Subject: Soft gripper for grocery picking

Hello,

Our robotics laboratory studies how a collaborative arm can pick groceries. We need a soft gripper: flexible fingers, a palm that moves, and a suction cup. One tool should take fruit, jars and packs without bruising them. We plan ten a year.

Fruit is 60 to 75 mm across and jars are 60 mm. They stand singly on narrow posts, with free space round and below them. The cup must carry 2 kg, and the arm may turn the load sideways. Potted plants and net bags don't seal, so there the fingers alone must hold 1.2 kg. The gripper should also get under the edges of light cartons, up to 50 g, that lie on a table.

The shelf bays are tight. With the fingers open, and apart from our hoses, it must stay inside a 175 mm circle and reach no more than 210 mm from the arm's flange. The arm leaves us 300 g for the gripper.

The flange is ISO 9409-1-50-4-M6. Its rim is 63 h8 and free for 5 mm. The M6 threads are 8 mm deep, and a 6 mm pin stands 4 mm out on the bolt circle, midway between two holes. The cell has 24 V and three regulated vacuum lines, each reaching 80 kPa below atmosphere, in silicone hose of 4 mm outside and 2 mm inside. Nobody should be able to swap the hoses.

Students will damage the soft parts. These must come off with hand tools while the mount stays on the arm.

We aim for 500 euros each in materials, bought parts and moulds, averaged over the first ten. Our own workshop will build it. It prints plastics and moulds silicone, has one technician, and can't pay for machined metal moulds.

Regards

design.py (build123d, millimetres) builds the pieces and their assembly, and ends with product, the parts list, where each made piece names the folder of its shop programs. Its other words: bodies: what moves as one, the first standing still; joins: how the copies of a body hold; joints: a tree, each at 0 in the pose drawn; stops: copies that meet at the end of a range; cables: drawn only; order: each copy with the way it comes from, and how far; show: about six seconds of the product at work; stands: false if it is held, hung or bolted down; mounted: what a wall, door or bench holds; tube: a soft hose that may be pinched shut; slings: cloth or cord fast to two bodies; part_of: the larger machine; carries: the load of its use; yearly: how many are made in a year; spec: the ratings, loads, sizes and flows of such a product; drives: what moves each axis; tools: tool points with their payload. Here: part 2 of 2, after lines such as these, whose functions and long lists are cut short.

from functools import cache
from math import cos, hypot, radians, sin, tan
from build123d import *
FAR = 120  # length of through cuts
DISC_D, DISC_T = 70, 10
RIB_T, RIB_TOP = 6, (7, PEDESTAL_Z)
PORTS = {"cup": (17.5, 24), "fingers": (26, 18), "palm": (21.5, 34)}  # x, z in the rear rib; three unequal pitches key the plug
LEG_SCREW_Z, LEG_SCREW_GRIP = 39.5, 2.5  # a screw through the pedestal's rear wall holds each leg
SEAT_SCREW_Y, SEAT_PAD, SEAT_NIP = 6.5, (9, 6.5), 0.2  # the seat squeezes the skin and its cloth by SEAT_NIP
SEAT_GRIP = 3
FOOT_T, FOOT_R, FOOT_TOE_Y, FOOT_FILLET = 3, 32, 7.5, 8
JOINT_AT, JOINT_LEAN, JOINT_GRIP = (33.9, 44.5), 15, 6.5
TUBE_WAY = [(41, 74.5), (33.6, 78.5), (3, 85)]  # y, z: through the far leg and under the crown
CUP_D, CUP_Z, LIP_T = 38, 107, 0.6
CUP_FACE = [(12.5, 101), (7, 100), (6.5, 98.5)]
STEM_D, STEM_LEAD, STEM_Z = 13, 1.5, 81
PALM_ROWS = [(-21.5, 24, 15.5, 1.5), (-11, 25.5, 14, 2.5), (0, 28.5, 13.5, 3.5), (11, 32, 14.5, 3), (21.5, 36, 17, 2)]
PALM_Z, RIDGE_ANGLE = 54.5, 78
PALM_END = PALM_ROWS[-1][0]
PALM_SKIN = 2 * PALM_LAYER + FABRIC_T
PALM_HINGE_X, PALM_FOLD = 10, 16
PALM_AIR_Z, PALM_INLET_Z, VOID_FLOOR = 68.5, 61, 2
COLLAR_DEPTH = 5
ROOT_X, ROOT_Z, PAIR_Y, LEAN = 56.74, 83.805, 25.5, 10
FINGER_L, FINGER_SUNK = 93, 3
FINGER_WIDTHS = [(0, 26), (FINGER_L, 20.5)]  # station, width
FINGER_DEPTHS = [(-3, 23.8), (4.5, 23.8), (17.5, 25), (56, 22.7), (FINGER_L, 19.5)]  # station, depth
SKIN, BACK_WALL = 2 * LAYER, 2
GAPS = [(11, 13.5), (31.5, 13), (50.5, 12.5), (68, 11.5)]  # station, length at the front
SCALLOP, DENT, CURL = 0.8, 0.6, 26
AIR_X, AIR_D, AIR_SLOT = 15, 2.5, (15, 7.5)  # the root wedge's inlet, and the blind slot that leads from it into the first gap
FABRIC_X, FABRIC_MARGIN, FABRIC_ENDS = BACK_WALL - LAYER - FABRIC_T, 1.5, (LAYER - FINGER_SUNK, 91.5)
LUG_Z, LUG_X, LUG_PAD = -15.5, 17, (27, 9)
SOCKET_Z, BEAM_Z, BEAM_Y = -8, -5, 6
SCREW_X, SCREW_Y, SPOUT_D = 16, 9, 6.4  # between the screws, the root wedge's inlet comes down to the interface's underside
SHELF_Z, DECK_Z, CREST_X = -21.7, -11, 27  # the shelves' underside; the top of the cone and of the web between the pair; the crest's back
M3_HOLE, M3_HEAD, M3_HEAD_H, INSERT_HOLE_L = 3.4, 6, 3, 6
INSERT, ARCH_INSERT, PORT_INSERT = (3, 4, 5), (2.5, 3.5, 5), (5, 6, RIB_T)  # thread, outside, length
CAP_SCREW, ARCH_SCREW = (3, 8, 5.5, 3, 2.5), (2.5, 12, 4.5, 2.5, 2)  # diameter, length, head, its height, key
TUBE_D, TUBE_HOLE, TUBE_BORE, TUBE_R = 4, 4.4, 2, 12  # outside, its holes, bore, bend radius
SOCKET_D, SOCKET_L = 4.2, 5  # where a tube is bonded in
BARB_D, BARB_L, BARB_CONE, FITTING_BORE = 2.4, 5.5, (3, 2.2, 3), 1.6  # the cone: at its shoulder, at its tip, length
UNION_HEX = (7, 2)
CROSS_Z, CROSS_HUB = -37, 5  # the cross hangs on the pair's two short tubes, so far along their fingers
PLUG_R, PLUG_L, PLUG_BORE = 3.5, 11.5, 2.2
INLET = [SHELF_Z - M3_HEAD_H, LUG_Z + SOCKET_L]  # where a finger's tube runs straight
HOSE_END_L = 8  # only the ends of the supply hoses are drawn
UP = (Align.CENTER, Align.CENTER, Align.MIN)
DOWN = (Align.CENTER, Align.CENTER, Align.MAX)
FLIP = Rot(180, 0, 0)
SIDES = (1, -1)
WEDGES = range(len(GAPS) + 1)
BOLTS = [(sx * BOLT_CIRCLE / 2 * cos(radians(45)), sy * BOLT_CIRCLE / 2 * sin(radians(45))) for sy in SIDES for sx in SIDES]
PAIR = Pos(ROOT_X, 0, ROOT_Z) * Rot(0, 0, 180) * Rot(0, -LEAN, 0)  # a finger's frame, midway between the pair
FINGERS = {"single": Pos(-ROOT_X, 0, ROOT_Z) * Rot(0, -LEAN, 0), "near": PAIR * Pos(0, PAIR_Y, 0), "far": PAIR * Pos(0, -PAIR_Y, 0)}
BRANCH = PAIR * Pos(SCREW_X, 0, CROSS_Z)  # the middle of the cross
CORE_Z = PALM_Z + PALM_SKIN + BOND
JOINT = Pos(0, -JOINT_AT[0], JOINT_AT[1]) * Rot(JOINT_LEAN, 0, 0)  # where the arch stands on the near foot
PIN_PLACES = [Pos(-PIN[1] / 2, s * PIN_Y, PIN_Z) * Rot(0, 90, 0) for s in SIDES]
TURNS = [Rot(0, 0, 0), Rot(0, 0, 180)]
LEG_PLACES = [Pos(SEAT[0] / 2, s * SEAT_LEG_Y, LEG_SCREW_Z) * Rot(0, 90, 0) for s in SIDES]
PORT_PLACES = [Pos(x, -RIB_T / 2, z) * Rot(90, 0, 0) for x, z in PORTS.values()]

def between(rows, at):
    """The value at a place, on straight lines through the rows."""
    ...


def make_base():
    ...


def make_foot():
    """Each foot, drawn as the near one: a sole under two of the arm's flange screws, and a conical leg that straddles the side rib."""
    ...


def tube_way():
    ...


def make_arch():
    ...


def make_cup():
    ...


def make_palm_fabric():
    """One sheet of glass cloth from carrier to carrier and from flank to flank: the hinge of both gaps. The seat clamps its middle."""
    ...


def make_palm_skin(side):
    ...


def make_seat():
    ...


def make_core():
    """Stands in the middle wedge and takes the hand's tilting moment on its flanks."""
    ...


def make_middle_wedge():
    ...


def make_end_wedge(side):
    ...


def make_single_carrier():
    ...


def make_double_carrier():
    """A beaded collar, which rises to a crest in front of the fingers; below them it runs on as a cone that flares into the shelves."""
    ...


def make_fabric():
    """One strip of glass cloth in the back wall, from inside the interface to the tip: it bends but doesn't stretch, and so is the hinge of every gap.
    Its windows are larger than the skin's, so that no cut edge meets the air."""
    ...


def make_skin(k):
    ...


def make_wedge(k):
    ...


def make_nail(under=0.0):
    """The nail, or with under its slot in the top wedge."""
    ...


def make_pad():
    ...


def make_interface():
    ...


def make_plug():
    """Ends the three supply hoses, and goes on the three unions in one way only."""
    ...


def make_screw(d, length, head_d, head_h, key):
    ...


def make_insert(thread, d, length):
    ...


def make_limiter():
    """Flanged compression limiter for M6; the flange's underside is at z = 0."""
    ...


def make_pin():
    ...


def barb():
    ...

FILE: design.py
def make_union():
    """Barbed bulkhead union with an M5 body, for 2 mm bore tube; the hexagon's bearing face is at z = 0."""
    (flats, high), (thread, _, long) = UNION_HEX, PORT_INSERT
    with BuildPart() as union:
        with BuildSketch():
            RegularPolygon(flats / 2, 6, major_radius=False, rotation=30)
        extrude(amount=high)
        Cylinder(thread / 2, long, align=DOWN)
        with Locations(Pos(0, 0, high), Pos(0, 0, -long) * FLIP):
            add(barb())
        Hole(FITTING_BORE / 2)
    return union.part


def make_cross():
    """Barbed cross for 2 mm bore tube; its arms lie along x and y."""
    with BuildPart() as cross:
        Box(CROSS_HUB, CROSS_HUB, CROSS_HUB)
        for way in (Rot(0, 90, 0), Rot(90, 0, 0)):
            with Locations(*[turn * way * Pos(0, 0, CROSS_HUB / 2) for turn in TURNS]):
                add(barb())
        for way, bore in (((0, 90, 0), FITTING_BORE), ((90, 0, 0), FITTING_BORE - 0.1)):
            Cylinder(bore / 2, FAR, rotation=way, mode=Mode.SUBTRACT)
    return cross.part


def make_finger_tube():
    """Silicone tube, as it lies from an arm of the cross into a paired finger's inlet."""
    with BuildPart() as tube:
        with BuildLine(Plane.YZ):
            FilletPolyline((CROSS_HUB / 2, 0), (PAIR_Y, 0), (PAIR_Y, INLET[1] - CROSS_Z), radius=TUBE_R)
        with BuildSketch(Plane.XZ.offset(-CROSS_HUB / 2)):
            Circle(TUBE_D / 2)
            Circle(TUBE_BORE / 2, mode=Mode.SUBTRACT)
        sweep()
        with Locations(Pos(0, CROSS_HUB / 2, 0) * Rot(-90, 0, 0)):
            Cylinder((TUBE_D + BARB_D - TUBE_BORE) / 2, BARB_L, align=UP)  # stretched over the barb
            Cylinder(BARB_D / 2, BARB_L, align=UP, mode=Mode.SUBTRACT)
    return tube.part


def make_hose_end():
    with BuildPart() as hose:
        Cylinder(TUBE_D / 2, HOSE_END_L, align=UP)
        Hole(TUBE_BORE / 2)
    return hose.part


M3_PLACES = [f * Pos(SCREW_X, s * SCREW_Y, 0) for f in FINGERS.values() for s in SIDES]
CORE_PLACES = [Pos(0, s * SEAT_SCREW_Y, CORE_Z) * FLIP for s in SIDES]
BOLT_PLACES = [Pos(x, y, DISC_T + FOOT_T) for x, y in BOLTS]

if __name__ == "__main__":
    foot, interface, nail, pad = make_foot(), make_interface(), make_nail(), make_pad()
    wedges, skins = [make_wedge(k) for k in WEDGES], [make_skin(k) for k in WEDGES]
    cap_screw, arch_screw, finger_tube = make_screw(*CAP_SCREW), make_screw(*ARCH_SCREW), make_finger_tube()
    insert, arch_insert, port_insert = (make_insert(*sizes) for sizes in (INSERT, ARCH_INSERT, PORT_INSERT))
    limiter, union, hose_end, pin, places = make_limiter(), make_union(), make_hose_end(), make_pin(), list(FINGERS.values())
    assembly = Compound(children=[
        Location() * make_base(),  # Base-1
        TURNS[0] * foot,  # Near foot-1
        TURNS[1] * foot,  # Far foot-1
        Location() * make_arch(),  # Arch-1
        Location() * make_cup(),  # Suction cup-1
        Location() * make_seat(),  # Palm seat-1
        Location() * make_core(),  # Palm core-1
        Location() * make_middle_wedge(),  # Palm middle wedge-1
        Location() * make_end_wedge(-1),  # Palm narrow wedge-1
        Location() * make_end_wedge(1),  # Palm wide wedge-1
        Location() * make_palm_skin(-1),  # Palm narrow skin-1
        Location() * make_palm_skin(1),  # Palm wide skin-1
        Location() * make_palm_fabric(),  # Palm fabric-1
        Location() * make_single_carrier(),  # Single carrier-1
        Location() * make_double_carrier(),  # Double carrier-1
        *[place * interface for place in places],  # Finger interface
        *[place * wedges[0] for place in places],  # Finger wedge A
        *[place * wedges[1] for place in places],  # Finger wedge B
        *[place * wedges[2] for place in places],  # Finger wedge C
        *[place * wedges[3] for place in places],  # Finger wedge D
        *[place * wedges[4] for place in places],  # Finger wedge E
        *[place * skins[0] for place in places],  # Finger skin A
        *[place * skins[1] for place in places],  # Finger skin B
        *[place * skins[2] for place in places],  # Finger skin C
        *[place * skins[3] for place in places],  # Finger skin D
        *[place * skins[4] for place in places],  # Finger skin E
        *[place * make_fabric() for place in places],  # Finger fabric
        *[place * nail for place in places],  # Nail
        *[place * pad for place in places],  # Nail pad
        *[place * Pos(0, 0, LUG_Z) * FLIP * insert for place in M3_PLACES],  # Insert
        *[place * insert for place in CORE_PLACES + LEG_PLACES],  # Insert
        *[place * Pos(0, 0, SHELF_Z + M3_HEAD_H) * FLIP * cap_screw for place in M3_PLACES],  # Cap screw
        *[place * Pos(0, 0, SEAT_GRIP) * cap_screw for place in CORE_PLACES],  # Cap screw
        *[place * Pos(0, 0, LEG_SCREW_GRIP) * cap_screw for place in LEG_PLACES],  # Cap screw
        *[place * limiter for place in BOLT_PLACES],  # Compression limiter
        *[turn * JOINT * arch_insert for turn in TURNS],  # Arch insert
        *[turn * JOINT * Pos(0, 0, JOINT_GRIP) * arch_screw for turn in TURNS],  # Arch screw
        *[place * pin for place in PIN_PLACES],  # Cup pin
        *[place * port_insert for place in PORT_PLACES],  # Port insert
        *[place * union for place in PORT_PLACES],  # Tube union
        Location() * make_plug(),  # Hose plug-1
        *[place * Pos(0, 0, UNION_HEX[1] + PLUG_L - SOCKET_L) * hose_end for place in PORT_PLACES],  # Hose end
        Pos(BRANCH.position) * make_cross(),  # Tube cross-1
        *[BRANCH * turn * finger_tube for turn in TURNS],  # Finger tube
    ])


# ---------------------------------------------------------------- the product

LETTERS = "ABCDE"
PRINTED = {"Base": "#8d90a8", "Arch": "#b0b0ae", "Palm seat": "#b42a2c", "Palm core": "#b42a2c", "Single carrier": "#8d90a8",
           "Double carrier": "#8d90a8", "Finger interface": "#565654", "Nail": "#9395ad"}
SILICONE = {  # 60 Shore A in the wedges and the plug, 30 in the skins, 40 in the cup, 00-30 in the pads
    "Suction cup": "#5c5cae", "Nail pad": "#cfcf3a", "Hose plug": "#c4c4c4",
    **{f"Palm {name}": "#c03034" for name in ("middle wedge", "narrow wedge", "wide wedge", "narrow skin", "wide skin")},
    **{f"Finger wedge {c}": "#c4c4c4" for c in LETTERS}, **{f"Finger skin {c}": "#1cb4b0" for c in LETTERS}}
# PTFE-coated glass cloth, buried in its skin. It is the bondable grade, sodium-etched on both faces, and is brushed with a primer for
# platinum silicone after cutting; so both layers of the skin cure onto it, and they also meet through its holes and all round its edges
FABRICS = {"Palm fabric": SILICONE["Palm wide skin"], "Finger fabric": SILICONE["Finger skin A"]}


def made(name, material, finish):
    return {"folder": name.lower().replace(" ", "_"), "material": material, "finish": finish}


def copies(name, *numbers):
    return [f"{name}-{n}" for n in numbers]


def spot(place, *local):
    """A point of a placed piece, in the product's frame."""
    return [round(v, 2) for v in (place * Pos(*local)).position]


def heading(place, *local):
    return [round(v, 4) for v in (place * Pos(*local)).position - place.position]


def root_body(name):
    return "single carrier" if name == "single" else "double carrier"


bodies = {"base": ["Base-1"], "single carrier": ["Single carrier-1", "Palm narrow wedge-1"],
          "double carrier": ["Double carrier-1", "Palm wide wedge-1", "Tube cross-1", *copies("Finger tube", 1, 2)]}
# The inserts are heat-set, not pressed cold
joins = [["Palm middle wedge-1", "Palm core-1", "overmould"], *[[pin, "Suction cup-1", "press"] for pin in copies("Cup pin", 1, 2)],
         *[[insert, "Palm core-1", "press"] for insert in copies("Insert", 7, 8)], *[[insert, "Palm seat-1", "press"] for insert in copies("Insert", 9, 10)],
         ["Arch insert-1", "Near foot-1", "press"], ["Arch insert-2", "Far foot-1", "press"],
         *[[limiter, "Base-1", "press"] for limiter in copies("Compression limiter", 1, 2, 3, 4)],
         *[join for n in (1, 2) for join in ([f"Finger tube-{n}", "Tube cross-1", "press"], [f"Finger tube-{n}", f"Finger wedge A-{n + 1}", "glue"])],
         *[join for n in (1, 2, 3) for join in ([f"Port insert-{n}", "Base-1", "press"], ["Hose plug-1", f"Tube union-{n}", "press"], [f"Hose end-{n}", "Hose plug-1", "glue"])]]
joints, drives, stops, order = [], [], [], []
slings = [["Palm fabric-1", "base", carrier] for carrier in ("single carrier", "double carrier")]
tools = [{"on": "Suction cup-1", "at": [0, 0, CUP_Z], "payload_kg": 2}]  # hanging; held sideways, the fingers press it on the cup and take its moment

# Torque at a gap is vacuum x the gap's section x half its depth: rated at -60 kPa, peak at -80 kPa. Speeds are estimated for 2 m of 4 x 2 hose.
# Each gap is listed as a drive of its own; one valve works all twelve finger gaps, and one both palm gaps
RATED, PEAK = 0.06, 0.08  # N/mm2
SECTION_FILL = 0.88  # what the round corners leave of the section
FINGER_SPEED, PALM_SPEED = 80, 50
FINGER_LOAD, GRIP_AT = 0.4, 75  # kg a finger; the station where it bears, on the top wedge's pad


def gap_drive(joint, by, wide, deep, speed):
    moment = SECTION_FILL * wide * deep * deep / 2 / 1000
    return {"joint": joint, "by": by, "rated": round(RATED * moment, 2), "peak": round(PEAK * moment, 2), "speed": speed}


for side, end, carrier in ((-1, "narrow", "single carrier"), (1, "wide", "double carrier")):
    skin, wedge = f"Palm {end} skin-1", f"Palm {end} wedge-1"
    _, half, flank, saddle = PALM_ROWS[2 + side]
    joints.append({"name": f"palm {end}", "type": "hinge", "on": "base", "moves": carrier, "at": [side * PALM_HINGE_X, 0, PALM_Z + PALM_SKIN / 2],
                   "axis": [0, -side, 0], "range": [0, PALM_FOLD], "flexes": skin})
    stops.append({"joint": f"palm {end}", "at": PALM_FOLD, "between": [wedge, "Palm middle wedge-1"]})
    drives.append(gap_drive(f"palm {end}", [skin, wedge], 2 * (half - PALM_SKIN), 2 * (flank - PALM_SKIN) - saddle / 2, PALM_SPEED))
    joins += [[wedge, f"{carrier.capitalize()}-1", "overmould"], [skin, "Palm fabric-1", "overmould"], [skin, wedge, "glue"], [skin, "Palm middle wedge-1", "glue"]]

for n, (name, place) in enumerate(FINGERS.items(), 1):
    wedge, skin = ([f"Finger {kind} {c}-{n}" for c in LETTERS] for kind in ("wedge", "skin"))
    interface, fabric = f"Finger interface-{n}", f"Finger fabric-{n}"
    links = [root_body(name), *[f"{name} finger {c}" for c in LETTERS[1:]]]
    inserts, screws = (copies(kind, 2 * n - 1, 2 * n) for kind in ("Insert", "Cap screw"))
    up, down, back = heading(place, 0, 0, 1), heading(place, 0, 0, -1), heading(place, -1, 0, 0)
    bodies[links[0]] += [interface, wedge[0], skin[0], fabric, *inserts, *screws]
    # The wedges go into the sleeve dry. Every "glue" is stiff silicone that is then dispensed round each window and cures between the pieces
    joins += [[wedge[0], interface, "overmould"], [skin[0], wedge[0], "glue"], [f"Nail-{n}", wedge[-1], "press"], [f"Nail pad-{n}", wedge[-1], "glue"],
              *[[length, fabric, "overmould"] for length in (skin[0], skin[-1])], *[[insert, interface, "press"] for insert in inserts]]
    slings += [[fabric, links[0], links[1]], [fabric, links[1], links[-1]]]
    for k, (at, _) in enumerate(GAPS, 1):
        bodies[links[k]] = [wedge[k], skin[k]]
        joints.append({"name": f"{name} gap {k}", "type": "hinge", "on": links[k - 1], "moves": links[k], "at": spot(place, FABRIC_X, 0, at),
                       "axis": heading(place, 0, 1, 0), "range": [0, CURL], "flexes": skin[k]})
        drives.append(gap_drive(f"{name} gap {k}", [wedge[k - 1], skin[k]], between(FINGER_WIDTHS, at) - SKIN, between(FINGER_DEPTHS, at) - FABRIC_X, FINGER_SPEED))
        joins += [[skin[k], wedge[k], "glue"], [skin[k], wedge[k - 1], "glue"]]
    bodies[links[-1]] += [f"Nail-{n}", f"Nail pad-{n}"]
    # Each inlet's tube is bonded in and leak-tested on the bench, before the hand goes on its base
    order.append({"group": f"{name} finger", "steps": [
        {"put": [interface]}, {"put": inserts, "from": down, "travel": 10}, {"put": [wedge[0]], "from": up, "travel": 25},
        {"group": f"{name} sleeve", "steps": [{"put": [fabric]}, *[{"put": [length], "from": back, "travel": 25} for length in skin],
                                              *[{"put": [piece], "from": down, "travel": FINGER_L} for piece in wedge[:0:-1]]]},
        {"put": [f"@{name} sleeve"], "from": up, "travel": 20},
        {"put": [f"Nail pad-{n}"], "from": up, "travel": 10}, {"put": [f"Nail-{n}"], "from": up, "travel": 25}]})
    tools.append({"on": skin[-1], "at": spot(place, between(FINGER_DEPTHS, GRIP_AT), 0, GRIP_AT), "payload_kg": FINGER_LOAD})


def fit_finger(n, name):
    return [{"put": [f"@{name} finger"], "from": heading(FINGERS[name], 0, 0, 1), "travel": 25},
            {"put": copies("Cap screw", 2 * n - 1, 2 * n), "from": heading(FINGERS[name], 0, 0, -1), "travel": 25}]


def palm_end_steps(end, carrier, side):
    return [{"group": f"{end} end", "steps": [{"put": [f"{carrier}-1"]}, {"put": [f"Palm {end} wedge-1"], "from": [-side, 0, 0], "travel": 20}]},
            {"put": [f"@{end} end"], "from": [side, 0, 0], "travel": 20}]


order += [
    {"group": "hand", "steps": [
        {"put": ["Palm fabric-1"]}, *[{"put": [f"Palm {end} skin-1"], "from": [0, 0, 1], "travel": 35} for end in ("narrow", "wide")],
        {"group": "middle", "steps": [{"put": ["Palm core-1"]}, {"put": copies("Insert", 7, 8), "from": [0, 0, -1], "travel": 10},
                                      {"put": ["Palm middle wedge-1"], "from": [0, 0, 1], "travel": 20}]},
        {"put": ["@middle"], "from": [1, 0, 0], "travel": 35},
        *palm_end_steps("narrow", "Single carrier", -1), *palm_end_steps("wide", "Double carrier", 1),
        {"group": "seat", "steps": [{"put": ["Palm seat-1"]}, {"put": copies("Insert", 9, 10), "from": [1, 0, 0], "travel": 10}]},
        {"put": ["@seat"], "from": [0, 0, -1], "travel": 10}, {"put": copies("Cap screw", 7, 8), "from": [0, 0, -1], "travel": 30},
        *[step for n, name in enumerate(FINGERS, 1) for step in fit_finger(n, name)],
        {"group": "branch", "steps": [{"put": ["Tube cross-1"]},
                                      *[{"put": [f"Finger tube-{n}"], "from": heading(BRANCH * turn, 0, 1, 0), "travel": 10} for n, turn in enumerate(TURNS, 1)]]},
        {"put": ["@branch"], "from": heading(PAIR, 0, 0, -1), "travel": 20}]},
    {"put": ["Base-1"]},
    {"put": copies("Port insert", 1, 2, 3), "from": [0, -1, 0], "travel": 10},
    {"put": copies("Tube union", 1, 2, 3), "from": [0, -1, 0], "travel": 15},
    *[step for n, (foot, turn) in enumerate(zip(("Near foot", "Far foot"), TURNS), 1) for step in (
        {"group": foot, "steps": [{"put": [f"{foot}-1"]}, {"put": [f"Arch insert-{n}"], "from": heading(turn * JOINT, 0, 0, 1), "travel": 10}]},
        {"put": [f"@{foot}"], "from": heading(turn, 0, -1, 0), "travel": 35})],
    {"put": copies("Compression limiter", 1, 2, 3, 4), "from": [0, 0, 1], "travel": 40},  # their flanges hold the feet down
    # Here the base goes on the arm, with four ISO 7380 M6 x 16 at 8 N m: the limiters bear the preload, and a straight driver reaches from above.
    # The hand goes on afterwards, and comes off again with the base in place
    {"put": ["@hand"], "from": [0, 0, 1], "travel": 20},
    {"put": copies("Cap screw", 9, 10), "from": [1, 0, 0], "travel": 15},
    {"group": "cup holder", "steps": [{"put": ["Arch-1"]}, {"put": ["Suction cup-1"], "from": [0, 0, 1], "travel": 25},
                                      {"put": copies("Cup pin", 1, 2), "from": [1, 0, 0], "travel": 22}]},
    {"put": ["@cup holder"], "from": [0, 0, 1], "travel": 60},
    *[{"put": [f"Arch screw-{n}"], "from": heading(turn * JOINT, 0, 0, 1), "travel": 25} for n, turn in enumerate(TURNS, 1)],
    {"group": "supply", "steps": [{"put": ["Hose plug-1"]}, {"put": copies("Hose end", 1, 2, 3), "from": [0, -1, 0], "travel": 10}]},
    {"put": ["@supply"], "from": [0, -1, 0], "travel": 8},
]


def at_finger(name):
    """A tube's last points, on the axis of a finger's inlet."""
    return [[root_body(name), spot(FINGERS[name], SCREW_X, 0, z), heading(FINGERS[name], 0, 0, 1)] for z in INLET]


def from_union(line):
    """A tube's first points, over the union's inner barb."""
    x, z = PORTS[line]
    return [["base", [x, RIB_T / 2 + out, z], [0, 1, 0]] for out in (0, BARB_L)]


def from_cross(way, toward=False):
    """A tube's points over an arm of the cross."""
    return [["double carrier", [c + (CROSS_HUB / 2 + out) * w for c, w in zip(spot(BRANCH, 0, 0, 0), way)], [-w if toward else w for w in way]]
            for out in ((BARB_L, 0) if toward else (0, BARB_L))]


def along(body, arc, *places):
    return [[body, [round(v, 2) for v in arc @ t], [round(v, 3) for v in arc % t]] for t in places]


def bow(line, end):
    """A tube from its union: a quarter bend to the rear, then a half circle that comes back along x to its end on the double carrier."""
    (x, z), y = PORTS[line], RIB_T / 2 + BARB_L
    bend = Edge.make_tangent_arc((x, y, z), (0, 1, 0), (x + TUBE_R, y + TUBE_R, z))
    turn = Edge.make_tangent_arc((end[0], y + TUBE_R, z), (1, 0, 0), end)
    return from_union(line) + along("base", bend, 0.5, 1) + along("base", turn, 0, 0.25, 0.5) + along("double carrier", turn, 0.75)


# Supply: three vacuum lines from the valve box beside the arm, -80 kPa at most, each with its regulator, check valve and
# 3/2 valve, so that the arm's emergency stop keeps the grasp. No electrics. The hoses end in one keyed plug, which goes
# on three bulkhead unions that are screwed into the rear rib.
#   cup:     union 1, up behind the far leg, through the arch into the cup's stem
#   fingers: union 2, the cross, then by the two finger tubes to the pair, and between pedestal and far leg to the single finger; a finger's four gaps share one passage
#   palm:    union 3, through the double carrier into the wide wedge; the middle wedge's voids lead on to the other gap
# Silicone tube 4 x 2, bonded into each inlet and pushed on the barbs; the bows give the slack for the palm's fold
feed = from_cross((1, 0, 0), True)
palm_feed = [["double carrier", [x, 0, PALM_INLET_Z], [-1, 0, 0]] for x in (feed[0][1][0], PALM_END + COLLAR_DEPTH - SOCKET_L)]
tubes = [
    [*from_union("cup"), ["base", [16, 30, 26], [-0.2, 0.9, 0.4]], ["base", [8, 44, 42], [-0.35, 0.35, 0.85]], ["base", [1, 48, 62], [-0.1, 0, 1]],
     *along("base", tube_way(), 0, 0.5, 0.85), ["base", [0, STEM_D / 2 - SOCKET_L, TUBE_WAY[-1][1]], [0, -1, 0]]],
    bow("fingers", feed[0][1]) + feed,
    [*from_cross((-1, 0, 0)), ["double carrier", [19, 3.5, 48.5], [-0.65, 0.65, -0.35]], ["base", [16, 13, 43.5], [-0.1, 0.9, -0.4]], ["base", [12, 23, 39.5], [-0.7, 0.7, -0.25]],
     ["base", [3, 27, 38], [-1, 0.05, -0.05]], ["base", [-19.5, 21.5, 36], [-0.9, -0.45, 0]], ["single carrier", [-35.5, 6, 46.5], [-0.4, -0.6, 0.7]], *at_finger("single")],
    bow("palm", palm_feed[0][1]) + palm_feed,
]
FLOWS = [  # from each inlet to the far end of its passage
    *[(spot(place, SCREW_X, 0, SOCKET_Z), spot(place, AIR_X, 0, GAPS[-1][0])) for place in FINGERS.values()],
    ([PALM_END - 1, 0, PALM_INLET_Z], [-PALM_HINGE_X, 0, PALM_INLET_Z]),
    ([0, STEM_D / 2 - SOCKET_L, TUBE_WAY[-1][1]], [0, 0, CUP_FACE[-1][1] - 1]),
]


def grasp(palm, curl):
    return {joint["name"]: palm if "palm" in joint["name"] else curl for joint in joints}


product = {
    "name": "Soft gripper with active palm and suction cup",
    "yearly": 10,
    "pieces": {
        **{name: made(name, "ASA", f"{colour} plastic") for name, colour in PRINTED.items()},
        "Near foot": made("Arch foot", "ASA", f"{PRINTED['Arch']} plastic"),
        "Far foot": made("Arch foot", "ASA", f"{PRINTED['Base']} plastic"),
        **{name: made(name, "silicone", f"{colour} rubber") for name, colour in SILICONE.items()},
        **{name: made(name, "fabric", f"{colour} fabric") for name, colour in FABRICS.items()},
        "Insert": {"bought": "INSERT M3x5"},
        "Arch insert": {"bought": "INSERT M2.5x5"},
        "Port insert": {"bought": "INSERT M5x6"},
        "Cap screw": {"bought": "ISO4762 M3x8"},  # with a nylon locking patch; liquid locker would craze the ASA
        "Arch screw": {"bought": "ISO4762 M2.5x12"},
        "Compression limiter": {"bought": "knurled flanged compression limiter M6, 9 x 9", "material": "aluminium 6061-T6", "finish": "aluminium"},
        "Finger tube": {"bought": "silicone tube 4 x 2, cut to length", "material": "silicone", "finish": "clear", "tube": TUBE_D},
        "Hose end": {"bought": "silicone tube 4 x 2", "material": "silicone", "finish": "clear", "tube": TUBE_D},
        "Cup pin": {"bought": "ISO2338 2x16"},
        "Tube union": {"bought": "barbed bulkhead union, M5 body, for 2 mm bore tube", "material": "PP", "finish": "white plastic", "grams": 0.2,
                       "threads": [{"male": True, "d": PORT_INSERT[0], "pitch": 0.8, "from": [0, 0, 0], "to": [0, 0, -RIB_T]}]},
        "Tube cross": {"bought": "barbed cross for 2 mm bore tube", "material": "PP", "finish": "white plastic", "grams": 0.2},
    },
    "bodies": bodies, "joins": joins, "joints": joints, "stops": stops, "drives": drives, "slings": slings, "tools": tools, "order": order,
    "cables": [{"d": TUBE_D, "finish": "clear", "through": through} for through in tubes],
    "show": [
        {"move": grasp(12, 0), "seconds": 1}, {"move": grasp(2, 17), "seconds": 1.4}, {"move": grasp(0, 0), "seconds": 1},
        {"move": grasp(9, 10), "seconds": 1.2}, {"move": grasp(9, 10), "seconds": 0.4}, {"move": grasp(0, 0), "seconds": 1}],
    "carries": [{"on": ["Suction cup-1"], "newtons": 20, "way": way} for way in ([0, 0, 1], [1, 0, 0], [0, 1, 0])]  # 2 kg hanging, or held sideways
    + [{"on": copies("Finger wedge E", 1, 2, 3), "newtons": round(3 * FINGER_LOAD * 9.81), "way": way} for way in ([0, 0, 1], [1, 0, 0], [0, 1, 0])],  # the fingers' 1.2 kg likewise
    "stands": False, "mounted": ["Base-1"], "part_of": "collaborative robot arm",
    "spec": {"grams": 280, "flows": [{"of": "air", "bar": 0.8, "in": start, "out": end, "bore": TUBE_BORE} for start, end in FLOWS]},
}
